We need an eight-wheeled sensor mast platform: a low carrier that patrols an industrial site on its own, looks at things from a mast and takes a few instruments on its deck. The buyer is an integrator who fits each batch out for one customer's site, about 40 a year. Their instrument plates bolt down with four M6, 240 mm lengthwise by 380 mm across, 20 kg in all. The site's charging dock has two spring pads, centred 294 mm above the floor and 60 mm apart, and the platform backs onto them.

It has to fit in 2.0 m length, 1.15 m width and 1.4 m height, and weigh no more than 150 kg without instruments. It should do 1.2 m/s, turn on the spot, climb a 15° ramp and stay there with the power off, cross 30 mm hose covers, and keep 80 mm free under the chassis. Six hours a charge at about 220 W average, outdoors, IP54. We want a zoom picture from at least 0.9 m up and a thermal one from below 0.65 m, each turning through 270° and tilting 15° up and down. Somebody will lean on the mast, so count on 300 N sideways at its top. People walk around it: it must stop by itself for anyone ahead or behind, they must be able to stop it by hand or by radio, and they should notice it in poor light from the front and sides.

It's a mid-priced product; cost counts, but a machine that stands still on site costs us more. We assemble, wire and weld here and have some machine tools. Outside we can get castings, mouldings, forgings, sheet work, printing, extrusions, joinery, rubber, coating and circuit boards.

## Design

I size everything at the limits: 150 kg plus 20 kg of instruments, so 170 kg, or 208 N a wheel when the load is shared evenly.

**Getting eight wheels to turn and climb**

The 15° ramp takes 170 × 9.81 × sin 15° = 432 N, which on a 125 mm radius is 6.7 N m a wheel plus a little rolling drag. Turning on the spot is harder. Steered wheels would avoid the scrub, but need steering gear and swing room inside 1.15 m, so I steer by the speed difference between the sides. With axles 240 and 590 mm from the middle, wheels 420 mm out and a friction of 0.7, each wheel needs up to 0.7 × 208 × 3.32 / 3.36 × 0.125 = 18 N m. Where motor reaction loads a wheel more, I estimate up to 26 N m.

Two inboard motors would each have to give 72 N m, through chains that follow moving axles, and would stand where I want the battery. So each wheel gets its own hub motor. The outer-rotor motor that fits gives 4.2 N m rated and 8.5 N m peak, so by itself it would climb the ramp only on peak torque. A 5:1 planetary stage brings it to about 20 and 40 N m. A 2.5 N m spring brake on the rotor becomes 12.5 N m at the wheel, and eight of them hold 800 N against the ramp's 432.

Tyres are solid, 250 × 100 mm. A 200 mm tyre would bring the bogie pivot, whose housing has a 33 mm radius, down to 67 mm above the floor. With 250 mm it is 92.

Rigid axles would lift wheels off at every hose cover. I pair the wheels on four passive bogies, 350 mm between axles, swinging ±8°; a 30 mm cover tilts one by 4.9°. Each 16 mm aluminium beam is clamped on a Ø25 steel pin in two 6005 bearings, 64 mm apart. On twisted ground two bogies may carry everything, 834 N each. The wheel's middle lies 96 mm outside the outer bearing, which then takes 834 × 160 / 64 = 2.1 kN from the weight. The drilled pin sees 80 N m there, about 66 MPa. Side scrub in a turn, 0.7 × 834 N at the tyre's radius, adds 73 N m, and the 127 MPa together are still easy for 42CrMo4.

**A frame set by the instrument plate**

The 380 mm pattern puts the two main rails at 380 mm centres, so the payload screws go straight into them through sleeves in the deck. Rails, crossmembers and outriggers are one 60 × 40 × 2.5 mm aluminium section, sawn and welded. The outriggers over the bogies line up with crossmembers. At the rail they bend with 834 N × 0.21 m = 175 N m, or 22 MPa. Side scrub at floor level can double that, which still leaves room for shocks even in weld-softened metal. Scrub reverses with each turn, so the welds' fatigue life has yet to be worked out.

The deck is 15 mm plywood with a 1 mm laminate face. Four-millimetre aluminium weighs about as much, and plywood can be routed 9 mm deep from below where no screw needs the thickness. The price is that heavy things belong on the four fixing points, not on the thin fields.

The battery and drives hang below the rails in a folded, gasketed tray. The pack, 36 V and 60 Ah, stands on a hatch in the tray's floor. Lowering the hatch pulls the pack off a blind-mate plug, so away from the dock the bay is dead before anyone reaches in. About 40 mm remains beneath for a trolley.

For the dock, a tail tube on the rear crossmember carries two contacts in a nylon block. They stand 20 mm behind the stop buttons, so the contacts touch the dock first.

**Eyes, and a mast people lean on**

A telescoping mast isn't needed, since 0.9 m of view fits under 1.4 m. I use a Ø114 × 3.5 tube, bonded and screwed into a turned socket that takes six M6 from beneath the frame's mast plate. With 300 N at the head's top the tube sees about 6 MPa above the socket, and perhaps three times that at the edge of its cable port. A Ø60 × 3 tube would also be strong enough, but over eight times as limp, and a zoom picture shows every shake. The bore carries most of the head's cables.

Both cameras use the same design of pan unit: a geared stepper with a 4:1 belt, giving 0.6 N m at most. The shell's inertia is small, so seal drag is what it must overcome, and that needs measuring. Pan is ±150°. Dead astern the mast fills the picture anyway, so a cable loop through the hollow spindle does instead of a slip ring. Tilt is a self-locking worm motor of 0.2 N m; a 70 g camera, even 20 mm off its axis, asks for 0.014.

**Stopping for people**

One safety laser scanner hangs under the nose and one at the tail, looking out 182 and 158 mm above the floor, low enough for someone lying down. At 800 N of braking, 170 kg stops from 1.2 m/s in 0.15 m, spinning parts not counted. A 0.6 m field would therefore leave 0.37 s to react on the flat, and about 0.22 s going down the ramp. Spinning parts and scanner error eat into that, so the full-speed field reaches 1 m, leaving 0.56 s there. From 182 mm up, that field meets a 15° ramp 0.68 m past its foot and would stop the platform, so the computer slows it to 0.3 m/s there, where a 0.2 m field leaves 0.6 s. Lidars in the front pods only navigate. Two stop buttons sit on the rear panel and one high on the mast's right side. They would leave the front and the left without any, so the lid of each front pod carries one too. A radio stop acts on the same relay.

**Making forty a year**

Forty sets don't pay for moulds. Hub caps, lower pods and the head's shell are nylon, sintered from powder; light diffusers are printed in tinted resin or cut from acrylic. Skirts, the arms' boxes and the enclosure are laser-cut 5052, mostly folded. Hubs run to 320 a year, but a casting would still need every seat machined, so they are turned. Upper pods, bogie beams and pivot blocks are milled. Motors, gears, brakes, bearings, tyres, drives and sensors are bought.

A welded frame wanders, so dowel holes and tray holes are drilled from templates after welding, and side arms, enclosure and pod stays meet on picked shims and oversize holes.

**Cables, assembly, service**

Each wheel has one 8 mm lead, out through the hollow axle and in a slack loop to a sealed plug on the tray. Fourteen cables climb to the rear enclosure through one sealed conduit.

The order is frame, pivot blocks, scanners, deck, upper pods, arms, enclosure, air-sensor box, mast and head, then the bogies with finished wheels, the lower pods and the charge nose, and last the tray and battery. A tyre comes off with its trim ring while the motor stays shut.

**Check against the brief**

- Size: met, 1,751 × 1,010 × 1,112 mm over lights, arm pucks and contacts.
- Mass: I expect about 131 kg, with the pack that six hours need. Under 150, to be weighed.
- Payload: met, four M6 on 240 × 380 mm into the rails.
- Speed: 92 rpm at the wheel, the motor's rating at 36 V, only just gives 1.2 m/s. Whether a nearly empty pack still reaches it has to be worked out from the motor's curve.
- Ramp: torque met; holding met on an even ramp, but missed at 170 kg on one so twisted that only two bogies carry. Four brakes then hold 400 N, too close to the 383 N of the 151 kg I expect with instruments, and not enough for 170 (432 N). The brakes must give 4 N m, so that four hold 640 N. They already fill their place, so the hub must grow; how far it can, with the front pods' flanks under 10 mm from the hub caps, has to be worked out. At its foot the bogies reach their stops and a wheel may hang free; the others have the torque.
- Turning on the spot: 18 N m against 20 rated; the 26 N m case draws on peak torque. To be tested for heat.
- Hose covers: met for each bogie. The frame is stiff on four pivots, so twisted ground can unload one.
- Clearance: met, 92 mm at the arm feet and pivot blocks.
- Six hours: met, 1,320 Wh out of 2,160. A 40 Ah pack, or 1,440 Wh, would have 8 % to spare when new, and cold or ageing would use that up. With 60 Ah about 1,470 Wh are left after losing 20 % to age and 15 % of the rest to cold, for about 5 kg more. Drives, panel and rails hem in the pack's case, but 120 cells of 5 Ah, 21 × 70 mm each, take under two thirds of its floor.
- Dock: met, 294 and 60 mm.
- Views: met, lenses at 924 and 564 mm, 300° pan, ±17° tilt. How much the window's rim shades a wide picture at full tilt is to be tested.
- Mast push: met on level ground. It puts 291 N m on the machine, or 334 if the push comes at the head's top. Even 110 kg, well under what I expect, would resist 453 on a 420 mm half-track, a margin of 1.36. A mast 140 mm taller would cut that to 1.2, and the zoom lens doesn't need it. Whether 1.36 is enough across a ramp has to be worked out from the centre of gravity.
- IP54: to be tested. The rear enclosure is a drained hood, and relies on sealed units inside.
- Stopping by itself: missed close ahead of the front pods, where their brackets hide a wedge up to about 0.12 m deep from the scanner, and behind while docking, when the rear field ends at the contacts below 0.1 m/s; elsewhere to be tested. The flanks are unwatched, so turns on the spot are held to 0.3 m/s. The two scanners must move to diagonally opposite corners, clear of pods and arms, to watch all four sides; their brackets have to be worked out. For docking, the tail needs a pressure-sensitive edge, unless the buyer can fence off the dock, which I have to ask.
- Stopping by hand or radio: met by radio and by the button on the mast's right side. Those at the rear and on both front pods are only 437 and 384 mm up, so one has to stoop for them. ISO 13850 asks for 0.6 m, so higher ones must be added for rear, front and left.
- Visibility: lit at nose, pods and arms; to be judged at dusk.
- Cost: not costed.

The model that follows has neither the stronger brakes, the moved scanners, the guard for docking nor the higher stop buttons yet, and all four hold up its release.

design.py (build123d, millimetres) builds the pieces and their assembly, and ends with product, the parts list, where each made piece names the folder of its shop programs. Its other words: bodies: what moves as one, the first standing still; joins: how the copies of a body hold; joints: a tree, each at 0 in the pose drawn; stops: copies that meet at the end of a range; couples: gears, screws, belts and cables; rolls: how it runs on the floor; cables: drawn only; order: each copy with the way it comes from, and how far; show: about six seconds of the product at work; along: threaded on before the wire is fixed; carries: the load of its use; yearly: how many are made in a year; spec: the ratings, loads, sizes and flows of such a product; drives: what moves each axis; tools: tool points with their payload. Part 1 of 6:

FILE: design.py
"""Eight-wheeled sensor mast platform. It drives toward -x; its left side is -y."""
import functools
import math

from build123d import *


# ---- Running gear
TYRE_D, TYRE_W, TREAD_PITCHES, TREAD_DEPTH = 250, 100, 32, 4
AXLE_Z, TRACK_Y = TYRE_D / 2, 420
PIVOT_X, BOGIE_ARM, BOGIE_SWING = 415, 175, 8
# Wheel sizes along the axle count outward from the middle of the tyre.
PRESS, TYRE_GRIP, TYRE_PINCH = 0.01, 1, 0.5  # a side: bearings sit in N7 bores and slide on g6 axles; the tyre is stretched onto a knurled rim and pinched between its flanges
RIM_R, BEAD_W, CAP_R, CAP_DISC_R = 91, 36, 86, 37
BEAD_R, HUB_BORE_R, HUB_END, HUB_WEB, HUB_RECESS = 78, 75.5, -43, (29.5, 32.5), (23, 63.5)
HUB_FLOOR, HUB_RELIEF, SHIM_T = 46.5, 26, 0.3
CAP_SEAT, LEDGE_R, BARB, CAP_FINGERS, TRIM_SCREW_R = 38.5, 61, 0.6, 6, 69.5
COVER_FACE, COVER_BACK, COVER_NOSE, COVER_R, COVER_SCREW_R = -41.5, -45, -54.5, 85, 80.5
STATOR_R, YOKE_R, MAGNET_R, STACK, STATOR_WEB_T, COIL_END = 62, 41, 67.5, (-23, -8), 3, 5  # outer-rotor motor
BELL_WEB, BELL_HUB_R, BELL_FLATS, BELL_TOP, DOG_W, DOG_H = (-1, 1.5), 20.5, 38, 9, 10, 2
BELL_LIP_R, BELL_LIP_T = 14.6, 1
SUN_TEETH, RING_TEETH, GEAR_Z, CARRIER_Z, RING_R, RING_END, RING_SCREW_Z = 28, 140, (12, 24), (24.5, 28.5), 75, 26, 8  # module 1; the carrier stands still and the ring drives the hub
BRAKE_R, BRAKE_L, BRAKE_DISC_Z, BRAKE_SCREW_R = 40, 18, (-7.5, -4.5), 30
AXLE_END, AXLE_FLANGE, AXLE_FLANGE_D, AXLE_SPIGOT, AXLE_BOLT_R = -78, (-66, -56), 48, 22, 17.5
AXLE_D, AXLE_FLATS, AXLE_BORE, AXLE_PORT, WHEEL_LEAD = 20, 16, 10, -28, 8
AXLE_ACROSS, DOG_SLOT_W = AXLE_FLATS - 0.1, DOG_W + 0.2  # the milled flats and slot leave room for the bought carrier and for the sun to float
LEAD_SLOT_W, LEAD_SLOT_Z = 8.5, (-33, -15)  # the whole lead passes it into the axle's bore
SEAL_LAND, WEAR_SLEEVE_T, WEAR_SLEEVE_Z = 25, 0.28, (-55, -47)
INNER_BEARING_Z, ROTOR_BEARING_W, CLIP_T = (-46, -34), 7, 1.2  # a 6004, two 6804 and a DIN 471 circlip
ROTOR_BEARING_Z = STACK[1] + BELL_LIP_T
CLIP_Z = ROTOR_BEARING_Z + 2 * ROTOR_BEARING_W
KEY_L, KEY_W, KEY_AT, KEY_FLOOR = 14, 6, -16, 6.5  # DIN 6885
HALL_W, HALL_R, HALL_SPAN, HALL_SCREW_R = -29, (34, 68), 80, 43
BLOCK_Y, BLOCK_T, BLOCK_R, BLOCK_BOSS, BLOCK_BORE = 330, 50, 33, 80, 76  # pivot block
PIN_THREAD, PIN_BORE, PIN_RELIEF, PIN_TIP, PIN_HEAD_T, PIN_FLATS = (20, 1.5), 13, (17, -70), -112, 6, 36
BEAM_GAP, BEAM_T, BUFFER_D, BUFFER_UP = 8, 16, 25, 55
BUFFER_Z, BUFFER_SHANK, BUFFER_NECK, BUFFER_BORE = (2, 30), 16, 14, 9  # from the beam's face
BUFFER_X = (BLOCK_R + BUFFER_D / 2 + BUFFER_UP * math.sin(math.radians(BOGIE_SWING))) / math.cos(math.radians(BOGIE_SWING))
PIVOT_SEAT, PIN_D = 47 - 2 * PRESS, 25  # two 6005 bearings
RETAINER_T, RETAINER_SCREW_R, SEAT_T = 2, 28.5, 8
SEAT_HOLES, SEAT_DOWELS = [(x, y) for x in (-38, 38) for y in (-13, 13)], [(x, 0) for x in (-40, 40)]

# ---- Frame and deck
DECK_TOP, FACING_T, PLY_T, SHEET = 340, 1, 15, 2
TUBE_H, TUBE_W, TUBE_WALL, TUBE_R = 60, 40, 2.5, 4
FRAME_TOP = DECK_TOP - FACING_T - PLY_T
FRAME_LOW, FRAME_MID = FRAME_TOP - TUBE_H, FRAME_TOP - TUBE_H / 2
BLOCK_TOP = FRAME_LOW - SEAT_T
RAIL_Y, RAIL_X = 190, (-712, 800)
RAIL_IN, RAIL_OUT = RAIL_Y - TUBE_W / 2, RAIL_Y + TUBE_W / 2
NOSE_X, NOSE_Y, NOSE_R, SHOULDER_X, DECK_Y, DECK_REAR = -720, 218, 10, -610, 425, 808
MAST_X, MAST_BAY, MAST_PLATE_T, THIN_WALL = 5, 105, 10, 2
CROSS_X = [-PIVOT_X, MAST_X - MAST_BAY, MAST_X + MAST_BAY, PIVOT_X, 780]
OUTRIGGER_END, ARM_RIGGER_X, POD_RIGGER_X, PLATE_T = 422, 48, -560, 8
GUSSET, GUSSET_T, GUSSET_Z = 60, 4, FRAME_LOW + 5
TOW_Y, TOW_REACH, TOW_HOLE = 150, 36, 22
TAIL_END, TAIL_PLATE_T, TAIL_WINDOW, TAIL_LEADS_X = 898, 6, (28, 40), (822, 842)  # the frame's tail carries the charge contacts
DECK_POCKETS, DECK_POCKET_DEPTH = [(-640, -445, 140), (-385, -130, 160), (140, 385, 160), (445, 750, 160)], 9
WING_POCKETS = {-1: [(-385, -60, 220, 370), (95, 385, 220, 395), (-25, 60, 85, 160)], 1: [(-385, -220, 220, 370), (-120, -55, 220, 370), (80, 300, 220, 395), (-70, 80, 85, 160)]}
CORNER_POCKETS = [(-530, -445, 220, 320), (445, 670, 220, 340), (720, 770, 220, 355)]  # on both sides
PAYLOAD_PINS = [(-530, 160), (-665, -100)]
PAYLOAD_X = (-520, -280)  # these four deck screws give way to a payload's M6 bolts or lashing eyes, on 240 x 380
DECK_SCREWS_X, DECK_SCREW_Y = [-640, *PAYLOAD_X, 250, 620], 385
SLEEVE_D, SLEEVE_HEAD = 11, (18, 5)
FASCIA_Z, FASCIA_SCREWS = (228, 322), [(s * y, z) for s in (-1, 1) for y, z in ((117, 305), (153, 305), (RAIL_Y, 252))]
PORT_W, PORT_H, PORT_Z, PORT_SCREW = 54, 24, 270, (-704, 34)
TRIM_SCREW_Y, TRIM_SCREW_X = 67, -640
LIGHT_H, LIGHT_T, POD_LIGHT_T = 12, 3, 4
NOSE_LIGHT_END, TAPE_T = NOSE_X + 26, 1  # clear foam tape lets the nose light grow and shrink on the fascia
NOSE_LIGHT_T = LIGHT_T - TAPE_T
BRACKET, BRACKET_AT, BRACKET_Z = 80, (-672, 208), (121, 201)
HANGER_Y, HANGER_W, HANGER_T = (150, 270), 60, 25
STAY_T, STAY_SCREWS, STAY_POD_SCREWS = 6, [(180, 190), (236, 190), (180, 134)], [(304, 137), (304, 158)]
STAY_HOLES, STAY_WASHER_T = (8.2, 6.5), 1.6  # at the block and at the pod: together they leave 2.2 all round for the welded frame
STAY_EYE, STAY_SEAM = (208, 190), [(250, 126), (250, 166)]
BAR_W, BAR_H, BAR_Z, BAR_SCREW, BAR_SHIM = 32, 15, 165, 8, 1.5
SCANNER_W, SCANNER_BASE, SCANNER_PLANE, SCANNER_H, SCANNER_FEET = 80, 52, 67, 95, [(x, y) for x in (-28, 28) for y in (-28, 28)]  # from its base; it hangs upside down
SHELF_T, SHELF_L, SHELF_H, SHELF_MID, SHELF_SCREW_Y, SHELF_SCREW_Z = 4, 88, 67, 46, 20, 55
SHELVES = {"front": (NOSE_X + TUBE_H, 0, 249), "rear": (RAIL_X[1], -94, 225)}  # the scanners look out 182 and 158 above the ground
BRACKET_SIDE_HOLES = [(-30, 135), (-30, 186)]
GUARD_Y = (370, 425)
GUARD_SCREWS = [(x, sum(GUARD_Y) / 2) for x in (-9, 9)]
ARCH_Z = 285  # the tyres rise 24 on the bogies and keep 10 clear
SKIRT_FLANGE, SPLASH_FLANGE = 46, 205
MID_SKIRT = [(-279, FRAME_TOP), (-279, ARCH_Z), (-132, ARCH_Z), (-50, 190), (-50, 115), (-13, 115), (-13, 258), (-74, FRAME_TOP)]
REAR_SKIRT = [(606, FRAME_TOP), (606, ARCH_Z), (686, ARCH_Z), (790, 178), (790, 102), (815, 102), (815, FRAME_TOP)]
MID_SKIRT_SCREWS, REAR_SKIRT_SCREWS, SKIRT_SCREW_Y = (-255, -100), (630, 785), 388
BRACE_T, BRACE_X, BRACE_LOW, BRACE_Y, BRACE_FOOT = 3, (-44, -19), (125, 150), 320, 26
SPLASH_BRACE_Y, SPLASH_CLEAT_Y, SPLASH_CLEAT_LEG, SPLASH_SCREWS = 240, (258, 368), 36, [(792, 276), (792, 350)]
REAR_SKIRT_HOLES = [(720, 311), (795, 311), (796, 241)]
MID_SKIRT_SEAM, REAR_SKIRT_SEAM, SEAM_W, SEAM_DEPTH = [(-45, 190), (-14, 190)], [(766, 318), (766, 212)], 0.5, 0.3

# ---- Front pods; their sizes count from the neck's axis and the housing's underside
POD_X, POD_Y, POD_Z = -718, 400, 287
POD_R, POD_NOSE, POD_REAR, POD_JAW, POD_SEAM, POD_TOP, POD_BROW = 65, -22, 218, 18, 51, 69, 63
POD_SLOT_END, POD_STEP, POD_WALL, POD_STOP_X = 4, 26, 4, 120
POD_LID_SCREWS, POD_LID_SCREW_Z, POD_TOP_SCREWS, POD_BEVEL = (42, 184), 59, [(212.5, s * 53) for s in (-1, 1)], 5
POD_HATCH, POD_SIDE_SEAM, POD_SEAM_W, POD_MARK_DEPTH = (94, 114, 11, 30), (117, 14), 1.5, 0.5
POD_DIMPLES = [(30, 11, 6.5), (30, 36, 3.2)]
POD_BOLTS, POD_BOLT_Z, POD_DOWELS, POD_DOWEL_Z = (-44, -28, 28, 44), 305, (-52, 52), 295  # from the outrigger's middle
POD_GLANDS, POD_RECESS, POD_RECESS_DEPTH = [(42, 26), (20, 26)], [(122, -4), (171, -4), (171, 48), (160, 48), (160, 16), (122, 16)], 2.5
LIDAR_AT, LIDAR_D, LIDAR_SEAT, LIDAR_SCREWS = -28, 96, 12, [(-62, -18), (-62, 18)]
NECK_D, NECK_H, NECK_BORE, NECK_SCREW_R, NECK_SCREW_ANGLES = 84, 58, 36, 30, (100, 180, 260)
NECK_RELIEF = (48, -50)
BUMPER_R, BUMPER_H, BUMPER_WALL, BUMPER_GAP, SONAR_Z = 85, 125, 4, 11, -120
LED_W, LED_T, LED_PLAY, LED_ENDS, LED_BAR = 6, 1.8, 0.2, {1: 46, -1: 24}, (54, 66, -166, -86)  # strips sunk in the lower pod, under the whole of each light
LED_END_PLAY = (1, 1.5)  # in the lower and the upper groove
SONAR_D, SONAR_EARS, SONAR_SEAT = 12, 17, 16

# ---- Side arms, in the product's x and z
ARM_Y, ARM_FOOT_Z, ARM_TOP, ARM_LOW, ARM_END_X, ARM_BEND = (440, 495), 190, 488, 387, 551, 14
ARM_BACK = [(-8, ARM_FOOT_Z), (-8, 308), (206, ARM_TOP), (ARM_END_X, ARM_TOP)]
ARM_BELLY = [(ARM_END_X, ARM_LOW), (245, ARM_LOW), (100, 265), (100, ARM_FOOT_Z)]
ARM_SKIRT = [(191, 342), (274, 342), (274, ARCH_Z), (130, ARCH_Z), (100, 258)]
ARM_BOLTS = [(ARM_RIGGER_X + x, z) for x in (-32, 32) for z in (257, 297)]
ARM_PAD_T, ARM_STRAP_X, ARM_CLEATS_X, ARM_LIGHT_L = 10, 305, (310, 530), 34
STRAP_SEAMS = [[(-4.5, z), (4.5, z)] for z in (402, 425, 450, 473)]
FOOT_SCREWS, ARM_END_SCREWS = [(25, 207), (78, 207)], [(535, 410), (535, 465)]
FOOT_LIGHT_Z, FOOT_PORT = 144, (46, 168)
FOOT_DRAIN = 6
STRUT_AT, STRUT_D, STRUT_SCREW, STRUT_FLANGE_T = (500, 422), 30, 35, 6
STRUT_FLOAT, STRUT_WASHER = 4, (25, 1.5)  # a shim and large holes take up this much of the welded arm's stray, each way
PUCK_X, PUCK_D, PUCK_H, ARM_END_R, PUCK_SCREW_R = 662, 160, 35, 70, 36
PUCK_SCREW_PITCH, PUCK_SCREW_IN, PUCK_SOLE, PUCK_RECESS_DEPTH = 32, 63, (28, 51, 3), 3
PUCK_DECK_SCREWS = [(s * PUCK_SCREW_PITCH / 2, -PUCK_SCREW_IN) for s in (-1, 1)]
PUCK_HOLE = 5 + 2 * STRUT_FLOAT  # the puck strays with its arm, so the deck's holes are as large as the enclosure's
GRAB_D, GRAB_Y, GRAB_X, GRAB_Z, GRAB_R, GRAB_SLOPE = 30, 300, (-170, 350), (290, 372, 457), 75, 40
GRAB_SCREW_R, GRAB_SOCKET_D, GRAB_FLANGE_T, GRAB_PIN_Z = 29, 42, 9, -19

# ---- Rear enclosure and deck box
CASE_X, CASE_Y, CASE_Z, CASE_FLAT_Y, CASE_EAVES, CASE_END_T, CASE_LID_T = (447, 897), 255, (383, 480), 221, 460, 2, 1.5
CASE_LOW_SCREWS = [(s * y, 403) for s in (-1, 1) for y in (130, 165)]
CASE_LID_SCREWS = [(s * y, 468) for s in (-1, 1) for y in (70, 202)]
CASE_SEAM = [(-220, CASE_Z[0]), (-220, 452), (220, 452), (220, CASE_Z[0])]
POST_D = 20
CASE_POSTS = [(x, s * RAIL_Y) for x in (480, 750) for s in (-1, 1)]
CASE_LID_MARKS, CASE_MARK_D = [(843, s * 190) for s in (-1, 1)], 14
BUTTON_Z, BUTTON_HOLE = 437, 22.3  # IEC 60947-5-1
BUTTONS = [("Stop button", -130), ("Stop button", 130), ("Reset button", 0), ("Release switch", -65), ("Release socket", 65)]
RISER_AT, RISER_D, RISER_BORE, RISER_LIP, RISER_FLANGE, RISER_THREAD = (545, -30), 50, 44, 10, 76, (-22, -6)  # conduit from the belly tray, M50 x 1.5
RISER_CABLES, RISER_RING_R, RISER_SEAL_L = [4, 6, 4, 4, 4, 5, 4, 5, 5, 5, 5, 5, 5, 5], 16.5, 20
BOX_AT, BOX_L, BOX_W, BOX_CORNER, BOX_WALL = (18, -217), 212, 230, 42, 6
BOX_LIGHT_Z, BOX_SEAM, BOX_H, BOX_SCREW_Z = 29, 83, 97, (53, 89)
BOX_DECK_SCREWS, BOX_BOSS_H, BOX_DRAIN_W = [(x, y) for x in (-60, 60) for y in (-60, 60)], 9, 16
BOX_PORT, BOX_LEAD, GLAND_THREAD, M16_HOLE = (-20, 80), 6, 15, 16.2

# ---- Mast and head
MAST_D, MAST_WALL, MAST_Z, MAST_PLAY, ROD_PLAY = 114, 3.5, (371, 971), 0.7, 0.5  # drawn tube, within 0.25, and its coat
MAST_BOLT_R, MAST_SPIGOT, MAST_WAY, MAST_FLANGE, SOCKET_WAY, SOCKET_SCREW_Z = 54, 80, 50, (158, 4), 72, 400
FOOT_D, FOOT_TOP, SOCKET_D = 171, 431, 122
COLLAR_R, COLLAR_H, COLLAR_TAIL, COLLAR_SCREW_Z, COLLAR_PORT_Z = 62, 100, (60, 36), 466, 442
ROD_D, ROD_AT, ROD_Z = 14, [(72, -17), (72, 17)], (506, 976)
CROWN_Z, CROWN_TOP, CROWN_TAIL, CROWN_RISER, CROWN_HALF = 951, 1041, 123, 60, 30
HOOD_SCREWS, MAST_STOP = [(106, s * 14) for s in (-1, 1)], (84, CROWN_HALF, 1020)
HEAD_X, HEAD_Z, HEAD_R, HEAD_LOW_R, HEAD_SEAM, HEAD_H, HEAD_WALL = -82, 983, 155, 140, 94, 129, 3
HEAD_BOLT_R, HEAD_CAP_SCREWS, CARRIER_T, CARRIER_R = 45, (-40, 45, 130), 4, 129
WINDOW_W, WINDOW_H, WINDOW_Z, WINDOW_RIM, PANE_T, HEAD_PORT_ANGLE, HEAD_LOW_SEAM, COAX_Z = 128, 32, 35, 2, 2, 207, 76, 22
HEAD_PORT_Z, LOUVRES, LOUVRE_W, LOUVRE_T = (80, 90), (-6, 5), 2.4, 1.4

# ---- Cameras; their sizes count from the pan housing's face toward the turret
CAMERA_X, CAMERA_R, LOWER_PAN_Z, UPPER_PAN_Z = -150, 51, 510, 955
PAN_RANGE, TILT_RANGE, HOUSING_T, PLATTER_TOP, SHELL_WALL = 150, 17, 22, 8, 3
UPPER_SHELL_H, LOWER_SHELL_H, UPPER_LENS, LOWER_LENS, BEZEL_D, BASE_H = 67, 121, 31, 54, 40, 39
PULLEY_D, PINION_D, BELT_SPAN, BELT_Z = 50.4, 12.2, 34.6, (-30.5, -24.5)  # GT2: 80 and 20 teeth, and a belt of 90
PINION_FLANGE_D, PINION_FLANGE_T = 16, 0.7
POST_R, POST_ANGLES, STOP_R, STOP_DEPTH, SHELL_SCREW_Z = 42, (60, 120, 240, 300), 31, 3.5, 4.5
STEPPER_EARS, DRIVER_POSTS, DRIVER_D = [(-BELT_SPAN, s * 15.5) for s in (-1, 1)], [(0, s * 31) for s in (-1, 1)], 70
TILT_X, TILT_FEET, CRADLE_SCREWS, CRADLE_FOOT = -16, [(x, 38) for x in (-6, 6)], (-2, 8), (8, 14)
BASE_WALL, BASE_RING, BASE_CORD, BASE_REBATE, WASHER_SEAL_T = 5, 96, 1.5, 1.15, 1  # the O-ring is squeezed 23 %
BASE_FLOOR, GROMMET_HOLE, SPINDLE_BORE, UPPER_CROWN, LOWER_CROWN = 4, 10, 20, 6, 20
EAR_T, EAR_CAMERA, EAR_MAST, SADDLE_HALF = 4, 38, 32, 20
LOWER_SADDLE_Z, UPPER_SADDLE_Z = (457, 509), (895, 977)
LOWER_EAR_Z, UPPER_EAR_Z, HOUSING_EAR_Z = (467, 499), (905, 940), (-6, -16)

# ---- Belly tray and what it holds
TRAY_X, TRAY_Z, TRAY_LIP, TRAY_END_SCREW = (CROSS_X[0] + TUBE_W / 2, CROSS_X[-1] - TUBE_W / 2), 125, 36, 110
GASKET_T, GASKET_GAP, SPACER_D, SEAM = 3, 2, 16, 0.2  # the foams are squeezed by a third
TRAY_SCREW_HOLE, TRAY_WASHER_T = 8, 2  # the holes leave 1.5 all round for the welded frame and the folds
TRAY_SCREWS = [(x, s * RAIL_Y) for x in (-370, -170, 0, 190, 415, 600, 735) for s in (-1, 1)] + [(x, s * TRAY_END_SCREW) for x in (CROSS_X[0], CROSS_X[-1]) for s in (-1, 1)]
PLUG_Z, WHEEL_PLUGS_X, ARM_PLUG_X, LIDAR_PLUG_X, FRONT_PLUGS_Y = 210, (-320, -250, 310, 520), 60, -285, (-60, 0, 60)
SCANNER_PLUG_Y, CHARGE_PLUG_Y = 148, 75
SIDE_PLUGS_X, DRAINS = (*WHEEL_PLUGS_X, ARM_PLUG_X, LIDAR_PLUG_X), [(-360, 140), (735, -140)]
BATTERY, BATTERY_SCREWS = (380, 260, 80), [(s * 160, k * 100) for s in (-1, 1) for k in (-1, 1)]
HATCH_OPENING, HATCH_LAP = (195, 135), 26  # half the opening's length and width, and how far the hatch overlaps it
HATCH_SCREWS = [(s * x, k * y) for x, y in ((64, 150), (192, 150), (209, 55)) for s in (-1, 1) for k in (-1, 1)]
MATE_AT, MATE_W, MATE_L, MATE_DEPTH, MATE_LEAD_IN, MATE_EARS = (160, -85), 26, 70, 20, 3, 43  # the battery's socket, and the plug above it
BRIDGE_W, BRIDGE_Z, BRIDGE_RIM, BRIDGE_TAB, BRIDGE_SCREWS = 50, 224, 14, 22, [(MATE_AT[0] + s * 9, 211) for s in (-1, 1)]
PANEL_X, PANEL_HALF, PANEL_LIFT, PANEL_T = (215, 555), 150, 8, 2
PANEL_FEET = [(x, s * 140) for x in (245, 544) for s in (-1, 1)]
BOARD_AT, BOARD_L, BOARD_W, BOARD_LIFT, BOARD_T = (365, 5), 130, 90, 8, 1.6
BOARD_HOLES = [(x * (BOARD_L / 2 - 5), y * (BOARD_W / 2 - 5)) for x in (-1, 1) for y in (-1, 1)]
BOARD_PLUGS = {"24 V in": (-6, -38), "12 V in": (22, -38), "safety relay": (23, 38), "left front drive": (-42, -38), "right front drive": (-24, -38), "left rear drive": (57, -14),
               "right rear drive": (57, 14), "left arm": (-42, -16), "right arm": (-42, 16), "deck box": (-57, -26), "left pod": (-57, -9), "nose": (-57, 8), "right pod": (-57, 25),
               "head": (-42, 38), "lower camera": (-25, 38), "enclosure": (0, 38), "release switch": (44, 38), "release socket": (44, -38),
               "release loop": (42, 25), "stop loop": (12, 38)}
CHARGE_L, CHARGE_WALL, CHARGE_END_T, CONTACT_D, CONTACT_FLATS, CONTACT_SUNK = 38, 6, 16, 30, 27, 2  # the contacts are the robot's rearmost points
CONTACT_L, THIN_NUT_T, LUG_T, LUG_BARREL = 31, 4, 0.8, (10, 16, 1.5)  # each lead's ring terminal is clamped between two nuts, clear of the nylon
CHARGE_HALF, CHARGE_FLANGE_T, CHARGE_STUD, CHARGE_SCREWS, ISOLATOR_AT = 66, 8, 30, [(s * 57, k * 20) for s in (-1, 1) for k in (-1, 1)], (0, 222)
# Bought units: length, width, height, and the tapped holes in their undersides
UNITS = {"Motor drive": (150, 97, 31, [(-62, -36), (62, 36)]), "Main fuse": (80, 35, 32, [(-30, 0), (30, 0)]),
         "Contactor": (66, 45, 60, [(-26, 0), (26, 0)]), "Bus block": (70, 45, 28, [(-26, 0), (26, 0)]),
         "Main converter": (110, 60, 32, [(-45, 0), (45, 0)]), "Camera converter": (110, 60, 32, [(-45, 0), (45, 0)]),
         "Safety relay": (100, 45, 85, [(-40, 0), (40, 0)]), "Radio stop": (70, 50, 25, [(-26, 0), (26, 0)]),
         "Computer": (190, 150, 55, [(-80, -60), (80, 60)]), "Network switch": (110, 80, 30, [(-45, 0), (45, 0)]),
         "Modem": (100, 75, 28, [(-40, 0), (40, 0)]), "Inertial unit": (48, 40, 22, [(-16, 0), (16, 0)]),
         "Air sensor": (90, 60, 30, [(-34, 0), (34, 0)]), "Converter fuse": (60, 30, 28, [(-22, 0), (22, 0)]), "Charge diode": (48, 40, 26, [(-16, 0), (16, 0)]),
         "Precharge unit": (70, 40, 30, [(-26, 0), (26, 0)]), "Patch block": (90, 36, 28, [(-36, 0), (36, 0)])}
ON_TRAY = [("Motor drive", x, s * 62) for x in (-295, 645) for s in (-1, 1)]
ON_PANEL = [("Main fuse", 260, -110), ("Bus block", 260, -50), ("Charge diode", 255, 5), ("Converter fuse", 260, 55),  # all that holds a fuse stands beside the battery hatch
            ("Contactor", 342, -110), ("Contactor", 414, -110), ("Precharge unit", 495, -110), ("Main converter", 495, -35), ("Camera converter", 495, 40),
            ("Safety relay", 290, 112), ("Radio stop", 395, 110), ("Patch block", 490, 110)]
IN_CASE = [("Computer", 690, 0), ("Network switch", 620, -150), ("Modem", 620, 150), ("Inertial unit", 552, 70)]
DEPTH_CAMERA_AT, DEPTH_CAMERA_FEET, ANTENNA_AT, ANTENNA_FEET = -112, (-32, 32), 0, (-14, 14)

UP, DOWN, FORE, AFT = Vector(0, 0, 1), Vector(0, 0, -1), Vector(-1, 0, 0), Vector(1, 0, 0)
LEFT, RIGHT = Vector(0, -1, 0), Vector(0, 1, 0)
SIDE = Plane(origin=(0, 0, 0), x_dir=(1, 0, 0), z_dir=(0, -1, 0))  # sketch in x and z, extruded toward -y
END = Plane.YZ  # sketch in y and z, extruded toward +x
CUT, KEEP = Mode.SUBTRACT, Mode.INTERSECT
PITCH = {3: 0.5, 4: 0.7, 5: 0.8, 6: 1.0, 8: 1.25}
CLEAR = {3: 3.4, 4: 4.5, 5: 5.5, 6: 6.6, 8: 9}
CLINCH_HOLE, RIVET_HOLE, DOWEL_HOLE = {4: 5.4, 5: 6.4}, {5: 7, 6: 9}, {4: 3.98, 5: 4.98}
DOWEL_SLIP, DOWEL_CLOCK = 5.02, 5.3  # of two dowels, one locates in a reamed hole and the other only clocks


# ================================================================ Sketches and features
def polar(r, angle, z=0):
    return Vector(r * math.cos(math.radians(angle)), r * math.sin(math.radians(angle)), z)


def ring_of(r, count, z=0, start=0):
    return [polar(r, start + 360 * k / count, z) for k in range(count)]


def outline(points, r=0):
    """A face through corners (x, y), each rounded by r or by its own third number."""
    corners, runs = [Vector(p[0], p[1]) for p in points], []
    for k, p in enumerate(corners):
        radius = points[k][2] if len(points[k]) > 2 else r
        a, b = (corners[k - 1] - p).normalized(), (corners[(k + 1) % len(corners)] - p).normalized()
        half = math.radians(a.get_angle(b)) / 2
        runs.append((p + a * (radius / math.tan(half)), p + (a + b).normalized() * (radius / math.sin(half) - radius), p + b * (radius / math.tan(half))) if radius else (p,))
    edges = []
    for run, following in zip(runs, runs[1:] + runs[:1]):
        edges += [Edge.make_three_point_arc(*run)] if len(run) > 1 else []
        edges += [Edge.make_line(run[-1], following[0])] if (run[-1] - following[0]).length > 1e-5 else []
    return Face(Wire(edges))


def oblong(x0, x1, y0, y1, r=0):
    return outline([(x0, y0), (x1, y0), (x1, y1), (x0, y1)], r)


def disc(r, x=0, y=0):
    return Face(Wire.make_circle(r, Plane(origin=(x, y, 0))))


def slot(length, width, x=0, y=0):
    return oblong(x - length / 2, x + length / 2, y - width / 2, y + width / 2, min(length, width) / 2)


def hexagon(flats):
    return outline([tuple(p)[:2] for p in ring_of(flats / math.sqrt(3), 6)])


def double_d(d, flats):
    """A circle with two flats, which look along y."""
    return disc(d / 2).intersect(oblong(-d, d, -flats / 2, flats / 2)).faces()[0]


def sector(r0, r1, a0, a1):
    arcs = [Edge.make_three_point_arc(*(polar(r, a) for a in (a0, (a0 + a1) / 2, a1))) for r in (r0, r1)]
    return Face(Wire([*arcs, *(Edge.make_line(polar(r0, a), polar(r1, a)) for a in (a0, a1))]))


def wrapped(circles):
    """The face inside a band drawn tight round circles (x, y, r), given anticlockwise."""
    ways = [math.degrees(math.atan2(b[1] - a[1], b[0] - a[0]) - math.acos((a[2] - b[2]) / math.dist(a[:2], b[:2]))) for a, b in zip(circles, circles[1:] + circles[:1])]
    on = lambda c, angle: Vector(c[0], c[1]) + polar(c[2], angle)
    edges = []
    for k, c in enumerate(circles):
        turn = (ways[k] - ways[k - 1]) % 360
        edges += [Edge.make_three_point_arc(*(on(c, ways[k - 1] + turn * f) for f in (0, 0.5, 1))), Edge.make_line(on(c, ways[k]), on(circles[(k + 1) % len(circles)], ways[k]))]
    return Face(Wire(edges))


def bent(path, t, r):
    """The section of a strip of thickness t that lies to the right of path, with inside bend radius r."""
    p = [Vector(*q) for q in path]
    ways = [(b - a).normalized() for a, b in zip(p, p[1:])]
    right = [Vector(w.Y, -w.X) for w in ways]
    near, far = [(p[0].X, p[0].Y, 0)], [(*tuple(p[0] + right[0] * t)[:2], 0)]
    for k in range(1, len(p) - 1):
        clockwise = ways[k - 1].cross(ways[k]).Z < 0
        q = p[k] + (right[k - 1] + right[k]) * (t / (1 + right[k - 1].dot(right[k])))
        near.append((p[k].X, p[k].Y, r + t * clockwise))
        far.append((q.X, q.Y, r + t * (not clockwise)))
    return outline([*near, (p[-1].X, p[-1].Y, 0), (*tuple(p[-1] + right[-1] * t)[:2], 0), *far[::-1]])


def slab(face, start, stop, plane=Plane.XY, mode=Mode.ADD):
    """Extrudes a sketch on plane from one height to another."""
    return extrude(plane.offset(start) * face, stop - start, dir=plane.z_dir, mode=mode)


def turned(profile, mode=Mode.ADD, r=0):
    """Revolves a half section (radius, z) about z."""
    return revolve(SIDE * outline(profile, r), Axis.Z, mode=mode)


def sleeve(outer, inner, start, stop, mode=Mode.ADD):
    return turned([(inner / 2, start), (outer / 2, start), (outer / 2, stop), (inner / 2, stop)], mode)


def pegs(points, way, d, length, mode=Mode.ADD):
    add([Solid.make_cylinder(d / 2, length, Plane(origin=Vector(p), z_dir=way)) for p in points], mode=mode)


def holes(points, way, d, depth):
    """Holes that start at points and run along way."""
    pegs(points, way, d, depth, CUT)


def tapped(points, way, d, depth):
    """Blind threads, with the tap drill two and a half pitches deeper."""
    holes(points, way, d, depth)
    holes(points, way, round(d - PITCH[d], 1), depth + 2.5 * PITCH[d])


def countersunk(points, way, bore, head, depth):
    holes(points, way, bore, depth)
    add([Solid.make_cone(head / 2, bore / 2, (head - bore) / 2, Plane(origin=Vector(p), z_dir=way)) for p in points], mode=CUT)


def rivet_holes(points, way, d):
    """For flush rivet nuts in the frame's walls."""
    countersunk(points, way, RIVET_HOLE[d], RIVET_HOLE[d] + 1.2, TUBE_WALL)


def lead_in(point, way, d, size=0.5):
    countersunk([point], way, d, d + 2 * size, size)


def engrave(lines, z):
    """Seams that the laser marks along x or y in a sheet's face at height z."""
    for line in lines:
        for a, b in zip(line, line[1:]):
            (x0, x1), (y0, y1) = (sorted(pair) for pair in zip(a, b))
            slab(oblong(x0 - SEAM_W / 2, x1 + SEAM_W / 2, y0 - SEAM_W / 2, y1 + SEAM_W / 2), z - SEAM_DEPTH, z + SEAM_DEPTH, mode=CUT)


def flange(a, b, section, t=SHEET):
    """Folds sheet up from the edge a to b of a plate on z = 0 that lies to the left of it; section is the outer face, as (outward, up), and starts in the plate."""
    a, b = Vector(*a), Vector(*b)
    along = (b - a).normalized()
    plane = Plane(origin=b, x_dir=(along.Y, -along.X, 0), z_dir=-along)
    slab(bent(section[::-1], t, t), 0, (b - a).length, plane)


def at_z(points, z):
    return [(p[0], p[1], z) for p in points]


def box_tube(length, w=TUBE_W, h=TUBE_H, wall=TUBE_WALL):
    """A length of box section along x, about the origin."""
    slab(oblong(-w / 2, w / 2, -h / 2, h / 2, TUBE_R), -length / 2, length / 2, END)
    slab(oblong(wall - w / 2, w / 2 - wall, wall - h / 2, h / 2 - wall, max(TUBE_R - wall, 0)), -length / 2, length / 2, END, CUT)


def mirrored(shape, about=Plane.XZ):
    with BuildPart() as part:
        add(shape)
        mirror(about=about, mode=Mode.REPLACE)
    return part.part


# ================================================================ Frame
RAIL_MID = sum(RAIL_X) / 2


def make_rail():
    with BuildPart() as part:
        box_tube(RAIL_X[1] - RAIL_X[0])
        rivet_holes([(x - RAIL_MID, 0, TUBE_H / 2) for x in DECK_SCREWS_X + [x for x, y in CASE_POSTS if y > 0]], DOWN, 6)
        rivet_holes([(x - RAIL_MID, 0, -TUBE_H / 2) for x, y in TRAY_SCREWS if y == RAIL_Y], UP, 5)
    return part.part


def make_crossmember():
    with BuildPart() as part:
        box_tube(2 * RAIL_IN)
        rivet_holes([(s * TRAY_END_SCREW, 0, -TUBE_H / 2) for s in (-1, 1)], UP, 5)  # they vent the weldment where no nut goes in
    return part.part


def shelf_screws(end):
    x, y, z = SHELVES[end]
    return [(x, y + s * SHELF_SCREW_Y, z + SHELF_SCREW_Z) for s in (-1, 1)]


def make_rear_member():
    with BuildPart() as part:
        add(make_crossmember())
        rivet_holes([(y, -TUBE_W / 2, z - FRAME_MID) for x, y, z in shelf_screws("rear")], RIGHT, 5)
    return part.part


TAIL_MID = (RAIL_X[1] + TAIL_END) / 2


def make_tail_tube():
    with BuildPart() as part:
        box_tube(TAIL_END - RAIL_X[1])
        holes([(x - TAIL_MID, 0, -TUBE_H / 2) for x in TAIL_LEADS_X], UP, GROMMET_HOLE, TUBE_WALL)
        holes([(TAIL_END - TAIL_MID - 15, 0, -TUBE_H / 2)], UP, 4.5, TUBE_WALL)  # drain
    return part.part


def charge_face():
    return oblong(-CHARGE_HALF, CHARGE_HALF, -TUBE_H / 2, TUBE_H / 2, 8)


def make_tail_plate():
    w, h = TAIL_WINDOW
    with BuildPart() as part:
        slab(charge_face(), 0, TAIL_PLATE_T)
        slab(oblong(-w / 2, w / 2, -h / 2, h / 2, 6), 0, TAIL_PLATE_T, mode=CUT)
        holes(at_z(CHARGE_SCREWS, 0), UP, 5, TAIL_PLATE_T)
    return part.part


def make_nose_member():
    with BuildPart() as part:
        box_tube(2 * RAIL_IN, TUBE_H, TUBE_W)
        rivet_holes([(y, -TUBE_H / 2, z - FRAME_TOP + TUBE_W / 2) for x, y, z in shelf_screws("front")], RIGHT, 5)
        rivet_holes([(y, TUBE_H / 2, z - FRAME_TOP + TUBE_W / 2) for y, z in FASCIA_SCREWS if abs(y) < RAIL_IN], LEFT, 5)
        rivet_holes([(s * PORT_SCREW[1], TUBE_H / 2 + NOSE_X - PORT_SCREW[0], -TUBE_W / 2) for s in (-1, 1)], UP, 5)
    return part.part


RIGGER_MID = (RAIL_OUT + OUTRIGGER_END) / 2


def make_outrigger():
    with BuildPart() as part:
        box_tube(OUTRIGGER_END - RAIL_OUT)
        rivet_holes([(DECK_SCREW_Y - RIGGER_MID, 0, TUBE_H / 2)], DOWN, 6)
        rivet_holes([(y - RIGGER_MID, x, -TUBE_H / 2) for x, y in GUARD_SCREWS], UP, 5)
    return part.part


def make_outrigger_cap():
    with BuildPart() as part:
        slab(oblong(-TUBE_W / 2, TUBE_W / 2, -TUBE_H / 2, TUBE_H / 2, TUBE_R), 0, DECK_Y - OUTRIGGER_END)
    return part.part


POD_PLATE_Y = POD_Y - POD_R - PLATE_T


def make_pod_outrigger():
    with BuildPart() as part:
        box_tube(POD_PLATE_Y - RAIL_OUT)
        holes([(0, 0, -TUBE_H / 2)], UP, 4.5, TUBE_WALL)  # vent
    return part.part


def make_pod_plate():
    with BuildPart() as part:
        slab(oblong(-62, 62, -TUBE_H / 2, TUBE_H / 2, 4), 0, PLATE_T)
        holes([(x, POD_BOLT_Z - FRAME_MID, 0) for x in POD_BOLTS], UP, CLEAR[6], PLATE_T)
        for x, d in zip(POD_DOWELS, (DOWEL_SLIP, DOWEL_CLOCK)):
            holes([(x, POD_DOWEL_Z - FRAME_MID, 0)], UP, d, PLATE_T)
    return part.part


def make_arm_plate():
    with BuildPart() as part:
        slab(oblong(ARM_RIGGER_X - 46, ARM_RIGGER_X + 46, 244, FRAME_TOP, 6), 0, PLATE_T)
        holes(at_z(ARM_BOLTS, 0), UP, CLEAR[8], PLATE_T)
    return part.part


def make_pivot_seat():
    with BuildPart() as part:
        slab(oblong(-52, 52, -27, 27, 6), 0, SEAT_T)
        holes(at_z(SEAT_HOLES, 0), UP, CLEAR[8], SEAT_T)
        for p, d in zip(at_z(SEAT_DOWELS, 0), (DOWEL_SLIP, DOWEL_CLOCK)):
            holes([p], UP, d, SEAT_T)
    return part.part


def make_gusset():
    """Lies flat between rail and outrigger; its clipped corner clears their weld."""
    with BuildPart() as part:
        slab(outline([(7, 0), (GUSSET, 0), (GUSSET, 6), (6, GUSSET), (0, GUSSET), (0, 7)]), 0, GUSSET_T)
    return part.part


def make_tow_eye():
    half = TUBE_H / 2 - TUBE_R
    with BuildPart() as part:
        slab(outline([(0, -half), (TOW_REACH + TOW_HOLE, -half + 3, 22), (TOW_REACH + TOW_HOLE, half - 3, 22), (0, half)]), 0, PLATE_T)
        holes([(TOW_REACH, 0, 0)], UP, TOW_HOLE, PLATE_T)
    return part.part


MAST_BOLTS, MAST_DOWEL = ring_of(MAST_BOLT_R, 6, start=30), polar(MAST_BOLT_R, 180)


def make_mast_plate():
    half = MAST_BAY - TUBE_W / 2
    with BuildPart() as part:
        slab(oblong(-half, half, -75, 75, 3), -MAST_PLATE_T, 0)
        holes([(0, 0, 0)], DOWN, MAST_SPIGOT + 0.4, MAST_PLATE_T)
        holes(MAST_BOLTS, DOWN, CLEAR[6], MAST_PLATE_T)
        holes([MAST_DOWEL], DOWN, DOWEL_SLIP, MAST_PLATE_T)
    return part.part


POST_Z = (BRACKET_Z[1] + HANGER_T, FRAME_LOW)


def make_drop_post():
    with BuildPart() as part:
        box_tube(POST_Z[1] - POST_Z[0])
        rivet_holes([(FASCIA_SCREWS[2][1] - sum(POST_Z) / 2, 0, TUBE_H / 2)], DOWN, 5)
    return part.part


def make_bracket_hanger():
    with BuildPart() as part:
        box_tube(HANGER_Y[1] - HANGER_Y[0], HANGER_W, HANGER_T)
        rivet_holes([(0, HANGER_W / 2, 0)], LEFT, 6)
    return part.part


def make_bracket_block():
    """Box section that stands upright: its x is the product's z, and its +z face looks ahead."""
    mid = sum(BRACKET_Z) / 2
    with BuildPart() as part:
        box_tube(BRACKET_Z[1] - BRACKET_Z[0], BRACKET, BRACKET)
        rivet_holes([(z - mid, y - BRACKET_AT[1], BRACKET / 2) for y, z in STAY_SCREWS], DOWN, 6)
        holes([(BAR_Z - mid, -BRACKET / 2, s * BAR_SCREW) for s in (-1, 1)], RIGHT, CLEAR[6], TUBE_WALL)
        holes([(BAR_Z - mid, BRACKET / 2, s * BAR_SCREW) for s in (-1, 1)], LEFT, 11, TUBE_WALL)  # for the driver
        holes([(z - mid, -BRACKET / 2, -x) for x, z in BRACKET_SIDE_HOLES], RIGHT, CLEAR[6], TUBE_WALL)
    return part.part


def make_left_bracket_block():
    return mirrored(make_bracket_block())


BAR_HALF = BRACKET_AT[1] - BRACKET / 2 - BAR_SHIM


def make_crossbar():
    with BuildPart() as part:
        Box(2 * BAR_HALF, BAR_W, BAR_H)
        for s in (-1, 1):
            tapped([(s * BAR_HALF, k * BAR_SCREW, 0) for k in (-1, 1)], (-s, 0, 0), 6, 16)
    return part.part


def make_pod_stay():
    y0, y1 = BRACKET_AT[1] - BRACKET / 2, BRACKET_AT[1] + BRACKET / 2
    with BuildPart() as part:
        slab(outline([(y0, BRACKET_Z[0]), (y1, BRACKET_Z[0]), (y1 + 5, 127), (313, 127), (313, 168), (y1, 168), (y1, BRACKET_Z[1]), (y0, BRACKET_Z[1])], 2), 0, STAY_T)
        for points, d in zip((STAY_SCREWS, STAY_POD_SCREWS), STAY_HOLES):
            holes(at_z(points, 0), UP, d, STAY_T)
        holes([(*STAY_EYE, 0)], UP, CLEAR[5], STAY_T)
        engrave([STAY_SEAM], 0)
    return part.part


def make_left_pod_stay():
    return mirrored(make_pod_stay(), Plane.XY)


def make_scanner_shelf():
    """Origin in the frame's wall, level with the scanner's base."""
    with BuildPart() as part:
        slab(bent([(SHELF_L, 0), (0, 0), (0, SHELF_H)], SHELF_T, SHELF_T), -SCANNER_W / 2, SCANNER_W / 2, SIDE)
        holes([(0, s * SHELF_SCREW_Y, SHELF_SCREW_Z) for s in (-1, 1)], AFT, CLEAR[5], SHELF_T)
        holes([(SHELF_MID + x, y, 0) for x, y in SCANNER_FEET], UP, CLEAR[5], SHELF_T)
        holes([(SHELF_MID, 0, 0)], UP, 44, SHELF_T)
    return part.part


def make_safety_scanner():
    """Origin in its base; it looks along x, through the cone."""
    half, brim = SCANNER_W / 2, 2 * SCANNER_PLANE - SCANNER_BASE
    with BuildPart() as part:
        slab(oblong(-half, half, -half, half, 8), 0, SCANNER_BASE)
        turned([(0, SCANNER_BASE), (half - 3, SCANNER_BASE), (half - 8, brim), (half - 6, brim), (half - 6, SCANNER_H, 3), (0, SCANNER_H)])
        holes(at_z(SCANNER_FEET, 0), UP, 5, 10)
    return part.part


# ================================================================ Deck, fascia and skirts
def deck_face():
    pod_end, pod_side = POD_X + POD_REAR + 3, POD_Y - POD_R - 2
    half = [(NOSE_X, NOSE_Y, NOSE_R), (SHOULDER_X + 8, NOSE_Y, 7), (SHOULDER_X + 8, pod_side, 6), (pod_end, pod_side, 7), (pod_end, DECK_Y, 4), (DECK_REAR, DECK_Y, 10)]
    return outline([(x, -y, r) for x, y, r in half] + half[::-1])


DECK_SCREWS = [(x, s * RAIL_Y) for x in DECK_SCREWS_X for s in (-1, 1)] + [(x, s * DECK_SCREW_Y) for x in (-PIVOT_X, PIVOT_X) for s in (-1, 1)]
BOX_FIXINGS = [(BOX_AT[0] + x, BOX_AT[1] + y) for x, y in BOX_DECK_SCREWS]
PUCK_FIXINGS = [(PUCK_X + x, s * (DECK_Y + y)) for x, y in PUCK_DECK_SCREWS for s in (-1, 1)]
SKIRT_FIXINGS = [(x, s * SKIRT_SCREW_Y) for x in MID_SKIRT_SCREWS + REAR_SKIRT_SCREWS for s in (-1, 1)]
SPLASH_BRACE_X, BRACE_SCREW_Y = REAR_SKIRT[-1][0] - DECK_Y, BRACE_Y - BRACE_FOOT / 2
BRACE_FIXINGS = [(x, s * y) for x, y in [(sum(BRACE_X) / 2, BRACE_SCREW_Y), (SPLASH_BRACE_X + BRACE_SCREW_Y, SPLASH_BRACE_Y), *SPLASH_SCREWS] for s in (-1, 1)]
GRAB_FIXINGS = [(x + p.X, GRAB_Y + p.Y) for x in GRAB_X for p in ring_of(GRAB_SCREW_R, 3, start=30)]
SLEEVES, TRIM_Z = DECK_SCREWS + GRAB_FIXINGS + CASE_POSTS, FRAME_TOP + PLY_T / 2


def deck_openings(t):
    holes([(MAST_X, 0, 0)], UP, SOCKET_D + 2, t)
    holes([(x, GRAB_Y, 0) for x in GRAB_X], UP, GRAB_D + 1, t)
    holes([(BOX_AT[0] + BOX_PORT[0], BOX_AT[1] + BOX_PORT[1], 0)], UP, M16_HOLE, t)
    holes([(*RISER_AT, 0)], UP, RISER_D + 0.4, t)
    holes(at_z(PUCK_FIXINGS, 0), UP, PUCK_HOLE, t)

def deck_pockets():
    wings = [oblong(x0, x1, s * y0, s * y1, 20) for s, spans in WING_POCKETS.items() for x0, x1, y0, y1 in spans + CORNER_POCKETS]
    return [oblong(x0, x1, -half, half, 20) for x0, x1, half in DECK_POCKETS] + wings


def puck_recesses():
    """The washers of the pucks' screws float in these."""
    width = STRUT_WASHER[0] + 2 * STRUT_FLOAT + 1
    return [slot(PUCK_SCREW_PITCH + width, width, PUCK_X, s * (DECK_Y - PUCK_SCREW_IN)) for s in (-1, 1)]


def make_deck():
    with BuildPart() as part:
        slab(deck_face(), 0, PLY_T)
        deck_openings(PLY_T)
        for pocket in deck_pockets():
            slab(pocket, 0, DECK_POCKET_DEPTH, mode=CUT)
        for recess in puck_recesses():
            slab(recess, 0, PUCK_RECESS_DEPTH, mode=CUT)
        holes(at_z(SLEEVES, PLY_T), DOWN, SLEEVE_D + 0.2, PLY_T)
        holes(at_z(SLEEVES, PLY_T), DOWN, SLEEVE_HEAD[0] + 0.2, SLEEVE_HEAD[1] - FACING_T)
        holes(at_z(BOX_FIXINGS, PLY_T), DOWN, 2.8, 12.5)
        holes(at_z(PAYLOAD_PINS, PLY_T), DOWN, CLEAR[6], 10)
        holes(at_z(SKIRT_FIXINGS + BRACE_FIXINGS, 0), UP, 2.8, 12)
        holes([(NOSE_X, s * TRIM_SCREW_Y, PLY_T / 2) for s in (-1, 1)], AFT, 2.4, 18)
        for s in (-1, 1):
            holes([(TRIM_SCREW_X, s * NOSE_Y, PLY_T / 2)], (0, -s, 0), 2.4, 18)
    return part.part


def make_deck_facing():
    with BuildPart() as part:
        slab(deck_face(), 0, FACING_T)
        deck_openings(FACING_T)
        holes(at_z(SLEEVES, 0), UP, SLEEVE_HEAD[0] + 0.2, FACING_T)
        holes(at_z(BOX_FIXINGS, 0), UP, 4.5, FACING_T)
        holes(at_z(PAYLOAD_PINS, 0), UP, CLEAR[6], FACING_T)
    return part.part


def make_deck_sleeve():
    """Flush in the deck: its head holds the plywood, and its shank takes the screw's clamp."""
    (head, thick), length, bore = SLEEVE_HEAD, FRAME_TOP - DECK_TOP, CLEAR[6] / 2
    with BuildPart() as part:
        turned([(bore, length), (SLEEVE_D / 2 - 0.4, length), (SLEEVE_D / 2, length + 0.4), (SLEEVE_D / 2, -thick), (head / 2, -thick), (head / 2, 0), (bore, 0)])
        countersunk([(0, 0, 0)], DOWN, CLEAR[6], 13.6, thick)
    return part.part


def nose_band(out, t, end):
    """A strip round the nose, its inside out from the deck's edge."""
    x, y = NOSE_X - out - t, NOSE_Y + out + t
    return bent([(end, -y), (x, -y), (x, y), (end, y)], t, NOSE_R + out)


def make_fascia():
    with BuildPart() as part:
        slab(nose_band(0, SHEET, SHOULDER_X), *FASCIA_Z)
        holes([(NOSE_X, y, z) for y, z in FASCIA_SCREWS], FORE, CLEAR[5], SHEET)
        slab(oblong(-PORT_W / 2, PORT_W / 2, PORT_Z - PORT_H / 2, PORT_Z + PORT_H / 2, 3), NOSE_X - SHEET, NOSE_X, END, CUT)
        for y in (-120, -40, 40, 120):  # the light shines through these
            slab(slot(70, 4, y, FASCIA_Z[0] + LIGHT_H / 2), NOSE_X - SHEET, NOSE_X, END, CUT)
    return part.part


def make_nose_trim():
    with BuildPart() as part:
        slab(nose_band(0, SHEET, SHOULDER_X), FASCIA_Z[1] + 1, DECK_TOP)
        holes([(NOSE_X, s * TRIM_SCREW_Y, TRIM_Z) for s in (-1, 1)], FORE, 3.9, SHEET)
        for s in (-1, 1):
            holes([(TRIM_SCREW_X, s * NOSE_Y, TRIM_Z)], (0, s, 0), 3.9, SHEET)
    return part.part


def make_nose_light():
    with BuildPart() as part:
        slab(nose_band(SHEET + TAPE_T, NOSE_LIGHT_T, NOSE_LIGHT_END), FASCIA_Z[0], FASCIA_Z[0] + LIGHT_H)
    return part.part


def make_light_tape():
    with BuildPart() as part:
        slab(nose_band(SHEET, TAPE_T, NOSE_LIGHT_END), FASCIA_Z[0], FASCIA_Z[0] + LIGHT_H)
    return part.part


def skirt(corners, returns, screws, seam):
    """A face in x and z of the product, its outside on z = 0, with edges folded inward: returns gives each folded edge's depth."""
    bend = 2 * SHEET
    with BuildPart() as part:
        slab(outline(corners), 0, SHEET)
        for k, depth in returns.items():
            a, b = Vector(*corners[k]), Vector(*corners[(k + 1) % len(corners)])
            along = (b - a).normalized()
            inward = Vector(-along.Y, along.X)
            slab(outline([tuple(q)[:2] for q in (a - inward, b - inward, b + inward * bend, a + inward * bend)]), 0, SHEET, mode=CUT)
            start, stop = (13 if depth == returns.get(k + side) else bend + 1 for side in (-1, 1))  # neighbours would overlap in the flat
            flange(a + along * start, b - along * stop, [(-bend - 0.5, 0), (0, 0), (0, depth)])
        holes([(x, FRAME_TOP, DECK_Y - SKIRT_SCREW_Y) for x in screws], LEFT, 4.5, SHEET)
        engrave([seam], 0)
    return part.part


def make_mid_skirt():
    return skirt(MID_SKIRT, {0: 45, 2: 30, 3: 30, 7: SKIRT_FLANGE}, MID_SKIRT_SCREWS, MID_SKIRT_SEAM)


def make_left_mid_skirt():
    return mirrored(make_mid_skirt(), Plane.XY)


def make_rear_skirt():
    with BuildPart() as part:
        add(skirt(REAR_SKIRT, {0: 50, 2: 30, 5: SPLASH_FLANGE, 6: SKIRT_FLANGE}, REAR_SKIRT_SCREWS, REAR_SKIRT_SEAM))
        holes(at_z(REAR_SKIRT_HOLES, 0), UP, 7, SHEET)
    return part.part


def make_left_rear_skirt():
    return mirrored(make_rear_skirt(), Plane.XY)


def make_skirt_brace():
    """From the foot of a mid skirt or splash flange up to the deck: drawn in y and z, about its middle in x."""
    face, half = DECK_Y - SHEET, (BRACE_X[1] - BRACE_X[0]) / 2
    with BuildPart() as part:
        slab(bent([(BRACE_Y - BRACE_FOOT, FRAME_TOP), (BRACE_Y, FRAME_TOP), (face, BRACE_LOW[1]), (face, BRACE_LOW[0])], BRACE_T, BRACE_T), -half, half, END)
        holes([(0, BRACE_SCREW_Y, FRAME_TOP)], DOWN, 4.5, BRACE_T)
    return part.part


def make_splash_cleat():
    """Ties the rear skirt's splash flange to the deck; about its middle in y."""
    face, (y0, y1) = REAR_SKIRT[-1][0] - SHEET, SPLASH_CLEAT_Y
    with BuildPart() as part:
        slab(bent([(face - SPLASH_CLEAT_LEG, FRAME_TOP), (face, FRAME_TOP), (face, FRAME_TOP - SPLASH_CLEAT_LEG)], BRACE_T, BRACE_T), (y0 - y1) / 2, (y1 - y0) / 2, SIDE)
        holes([(x, y - (y0 + y1) / 2, FRAME_TOP) for x, y in SPLASH_SCREWS], DOWN, 4.5, BRACE_T)
    return part.part


def make_wheel_guard():
    """The braced post between the two tyres of a bogie; origin under the middle of the outrigger."""
    half = (GUARD_Y[1] - GUARD_Y[0]) / 2
    with BuildPart() as part:
        slab(outline([(-50, 0), (-50, -10), (16, -78), (16, -152), (30, -152), (30, 0)], 1), -half, half, SIDE)
        slab(outline([(-36, -8), (16, -61), (16, -8)], 2), -half, half, SIDE, CUT)
        slab(oblong(19, 27, 3.5 - half, half - 3.5, 2), -152, 0, mode=CUT)  # the post is hollow
        holes([(x, 0, 0) for x, y in GUARD_SCREWS], DOWN, CLEAR[5], 8)
        holes([(x, 0, -8) for x, y in GUARD_SCREWS], DOWN, 10, 70)
        for s in (-1, 1):
            holes([(23, s * half, -30)], LEFT * s, 4.5, 2)
    return part.part


# ================================================================ Bogies
def make_pivot_block():
    """Origin on the pivot, in the outer face; y is up."""
    top = BLOCK_TOP - AXLE_Z
    with BuildPart() as part:
        slab(outline([(-BLOCK_R, -BLOCK_R, BLOCK_R), (BLOCK_R, -BLOCK_R, BLOCK_R), (BLOCK_R, 82, 20), (52, 108, 4), (52, top, 2), (-52, top, 2), (-52, 108, 4), (-BLOCK_R, 82, 20)]), -BLOCK_T, 0)
        slab(disc(BLOCK_R - 4), -BLOCK_BOSS, -BLOCK_T)  # it sets the bearings 64 apart
        slab(oblong(-26, 26, 36, top - 8, 11), -BLOCK_T, 0, mode=CUT)
        holes([(0, 0, 0)], DOWN, PIVOT_SEAT, BLOCK_BORE)
        lead_in((0, 0, 0), DOWN, PIVOT_SEAT)
        holes([(0, 0, 0)], DOWN, 41, BLOCK_BOSS)
        tapped(ring_of(RETAINER_SCREW_R, 3, start=90), DOWN, 4, 9)
        tapped([(x, top, y - BLOCK_T / 2) for x, y in SEAT_HOLES], LEFT, 8, 16)
        holes([(x, top, y - BLOCK_T / 2) for x, y in SEAT_DOWELS], LEFT, DOWEL_HOLE[5], 11)
    return part.part


def make_bearing_retainer():
    with BuildPart() as part:
        sleeve(2 * BLOCK_R, 41, 0, RETAINER_T)
        holes(ring_of(RETAINER_SCREW_R, 3, start=90), UP, CLEAR[4], RETAINER_T)
    return part.part


def spacer(outer, inner, length):
    with BuildPart() as part:
        sleeve(outer, inner, 0, length)
    return part.part


def make_outer_spacer():
    return spacer(46.8, 42, BLOCK_BORE - 24)


def make_inner_spacer():
    return spacer(30, 25.2, BLOCK_BORE - 24)


def make_pivot_collar():
    return spacer(31, 25.2, BEAM_GAP)


def make_pivot_pin():
    head, neck, bore, crest, r = BEAM_GAP + BEAM_T, -BLOCK_BORE - BEAM_GAP + 4, PIN_BORE / 2, PIN_THREAD[0] / 2, (PIN_D - PRESS) / 2
    top = head + PIN_HEAD_T
    with BuildPart() as part:  # g6 in beam and bearings; the locknut clamps them all against its head
        turned([(bore, PIN_TIP), (crest - 1, PIN_TIP), (crest, PIN_TIP + 1), (crest, neck), (12, neck), (r, neck + 1), (r, head), (20, head), (20, top - 1), (19, top), (bore, top)])
        holes([(0, 0, top)], DOWN, PIN_RELIEF[0], top - PIN_RELIEF[1])
        slab(disc(21) - hexagon(PIN_FLATS), head, top, mode=CUT)  # a socket holds it against the locknut
    return part.part


AXLE_BOLTS = ring_of(AXLE_BOLT_R, 4, start=45)


def make_bogie_beam():
    eye = AXLE_FLANGE_D / 2
    with BuildPart() as part:
        slab(wrapped([(0, 0, 26), (BOGIE_ARM, 0, eye), (BUFFER_X, BUFFER_UP, 16), (-BUFFER_X, BUFFER_UP, 16), (-BOGIE_ARM, 0, eye)]), 0, BEAM_T)
        countersunk([(0, 0, BEAM_T)], DOWN, PIN_D, PIN_D + 1, BEAM_T)
        holes([(s * BUFFER_X, BUFFER_UP, 0) for s in (-1, 1)], UP, BUFFER_SHANK, BEAM_T)
        slab(slot(66, 22, 0, 45), 0, BEAM_T, mode=CUT)
        for s in (-1, 1):
            slab(wrapped([(s * 58, 10, 23), (s * 132, 7, 19)]), 0, BEAM_T, mode=CUT)
            countersunk([(s * BOGIE_ARM, 0, BEAM_T)], DOWN, AXLE_SPIGOT, AXLE_SPIGOT + 1, BEAM_T)  # the plug of the wheel's lead passes it
            holes([p + AFT * s * BOGIE_ARM for p in AXLE_BOLTS], UP, CLEAR[6], BEAM_T)
    return part.part


def make_buffer_pin():
    """Its knurled shank, below z = 0, is pressed into the beam."""
    (low, top), shank, neck, bore = BUFFER_Z, BUFFER_SHANK / 2 + 4 * PRESS, BUFFER_NECK / 2, BUFFER_BORE / 2
    with BuildPart() as part:
        turned([(bore, -BEAM_T), (shank - 0.5, -BEAM_T), (shank, 1 - BEAM_T), (shank, 0), (10, 0), (10, low), (neck, low), (neck, top), (neck + 1.5, top), (neck + 1.5, top + 1), (neck, top + 3), (bore, top + 3)])
    return part.part
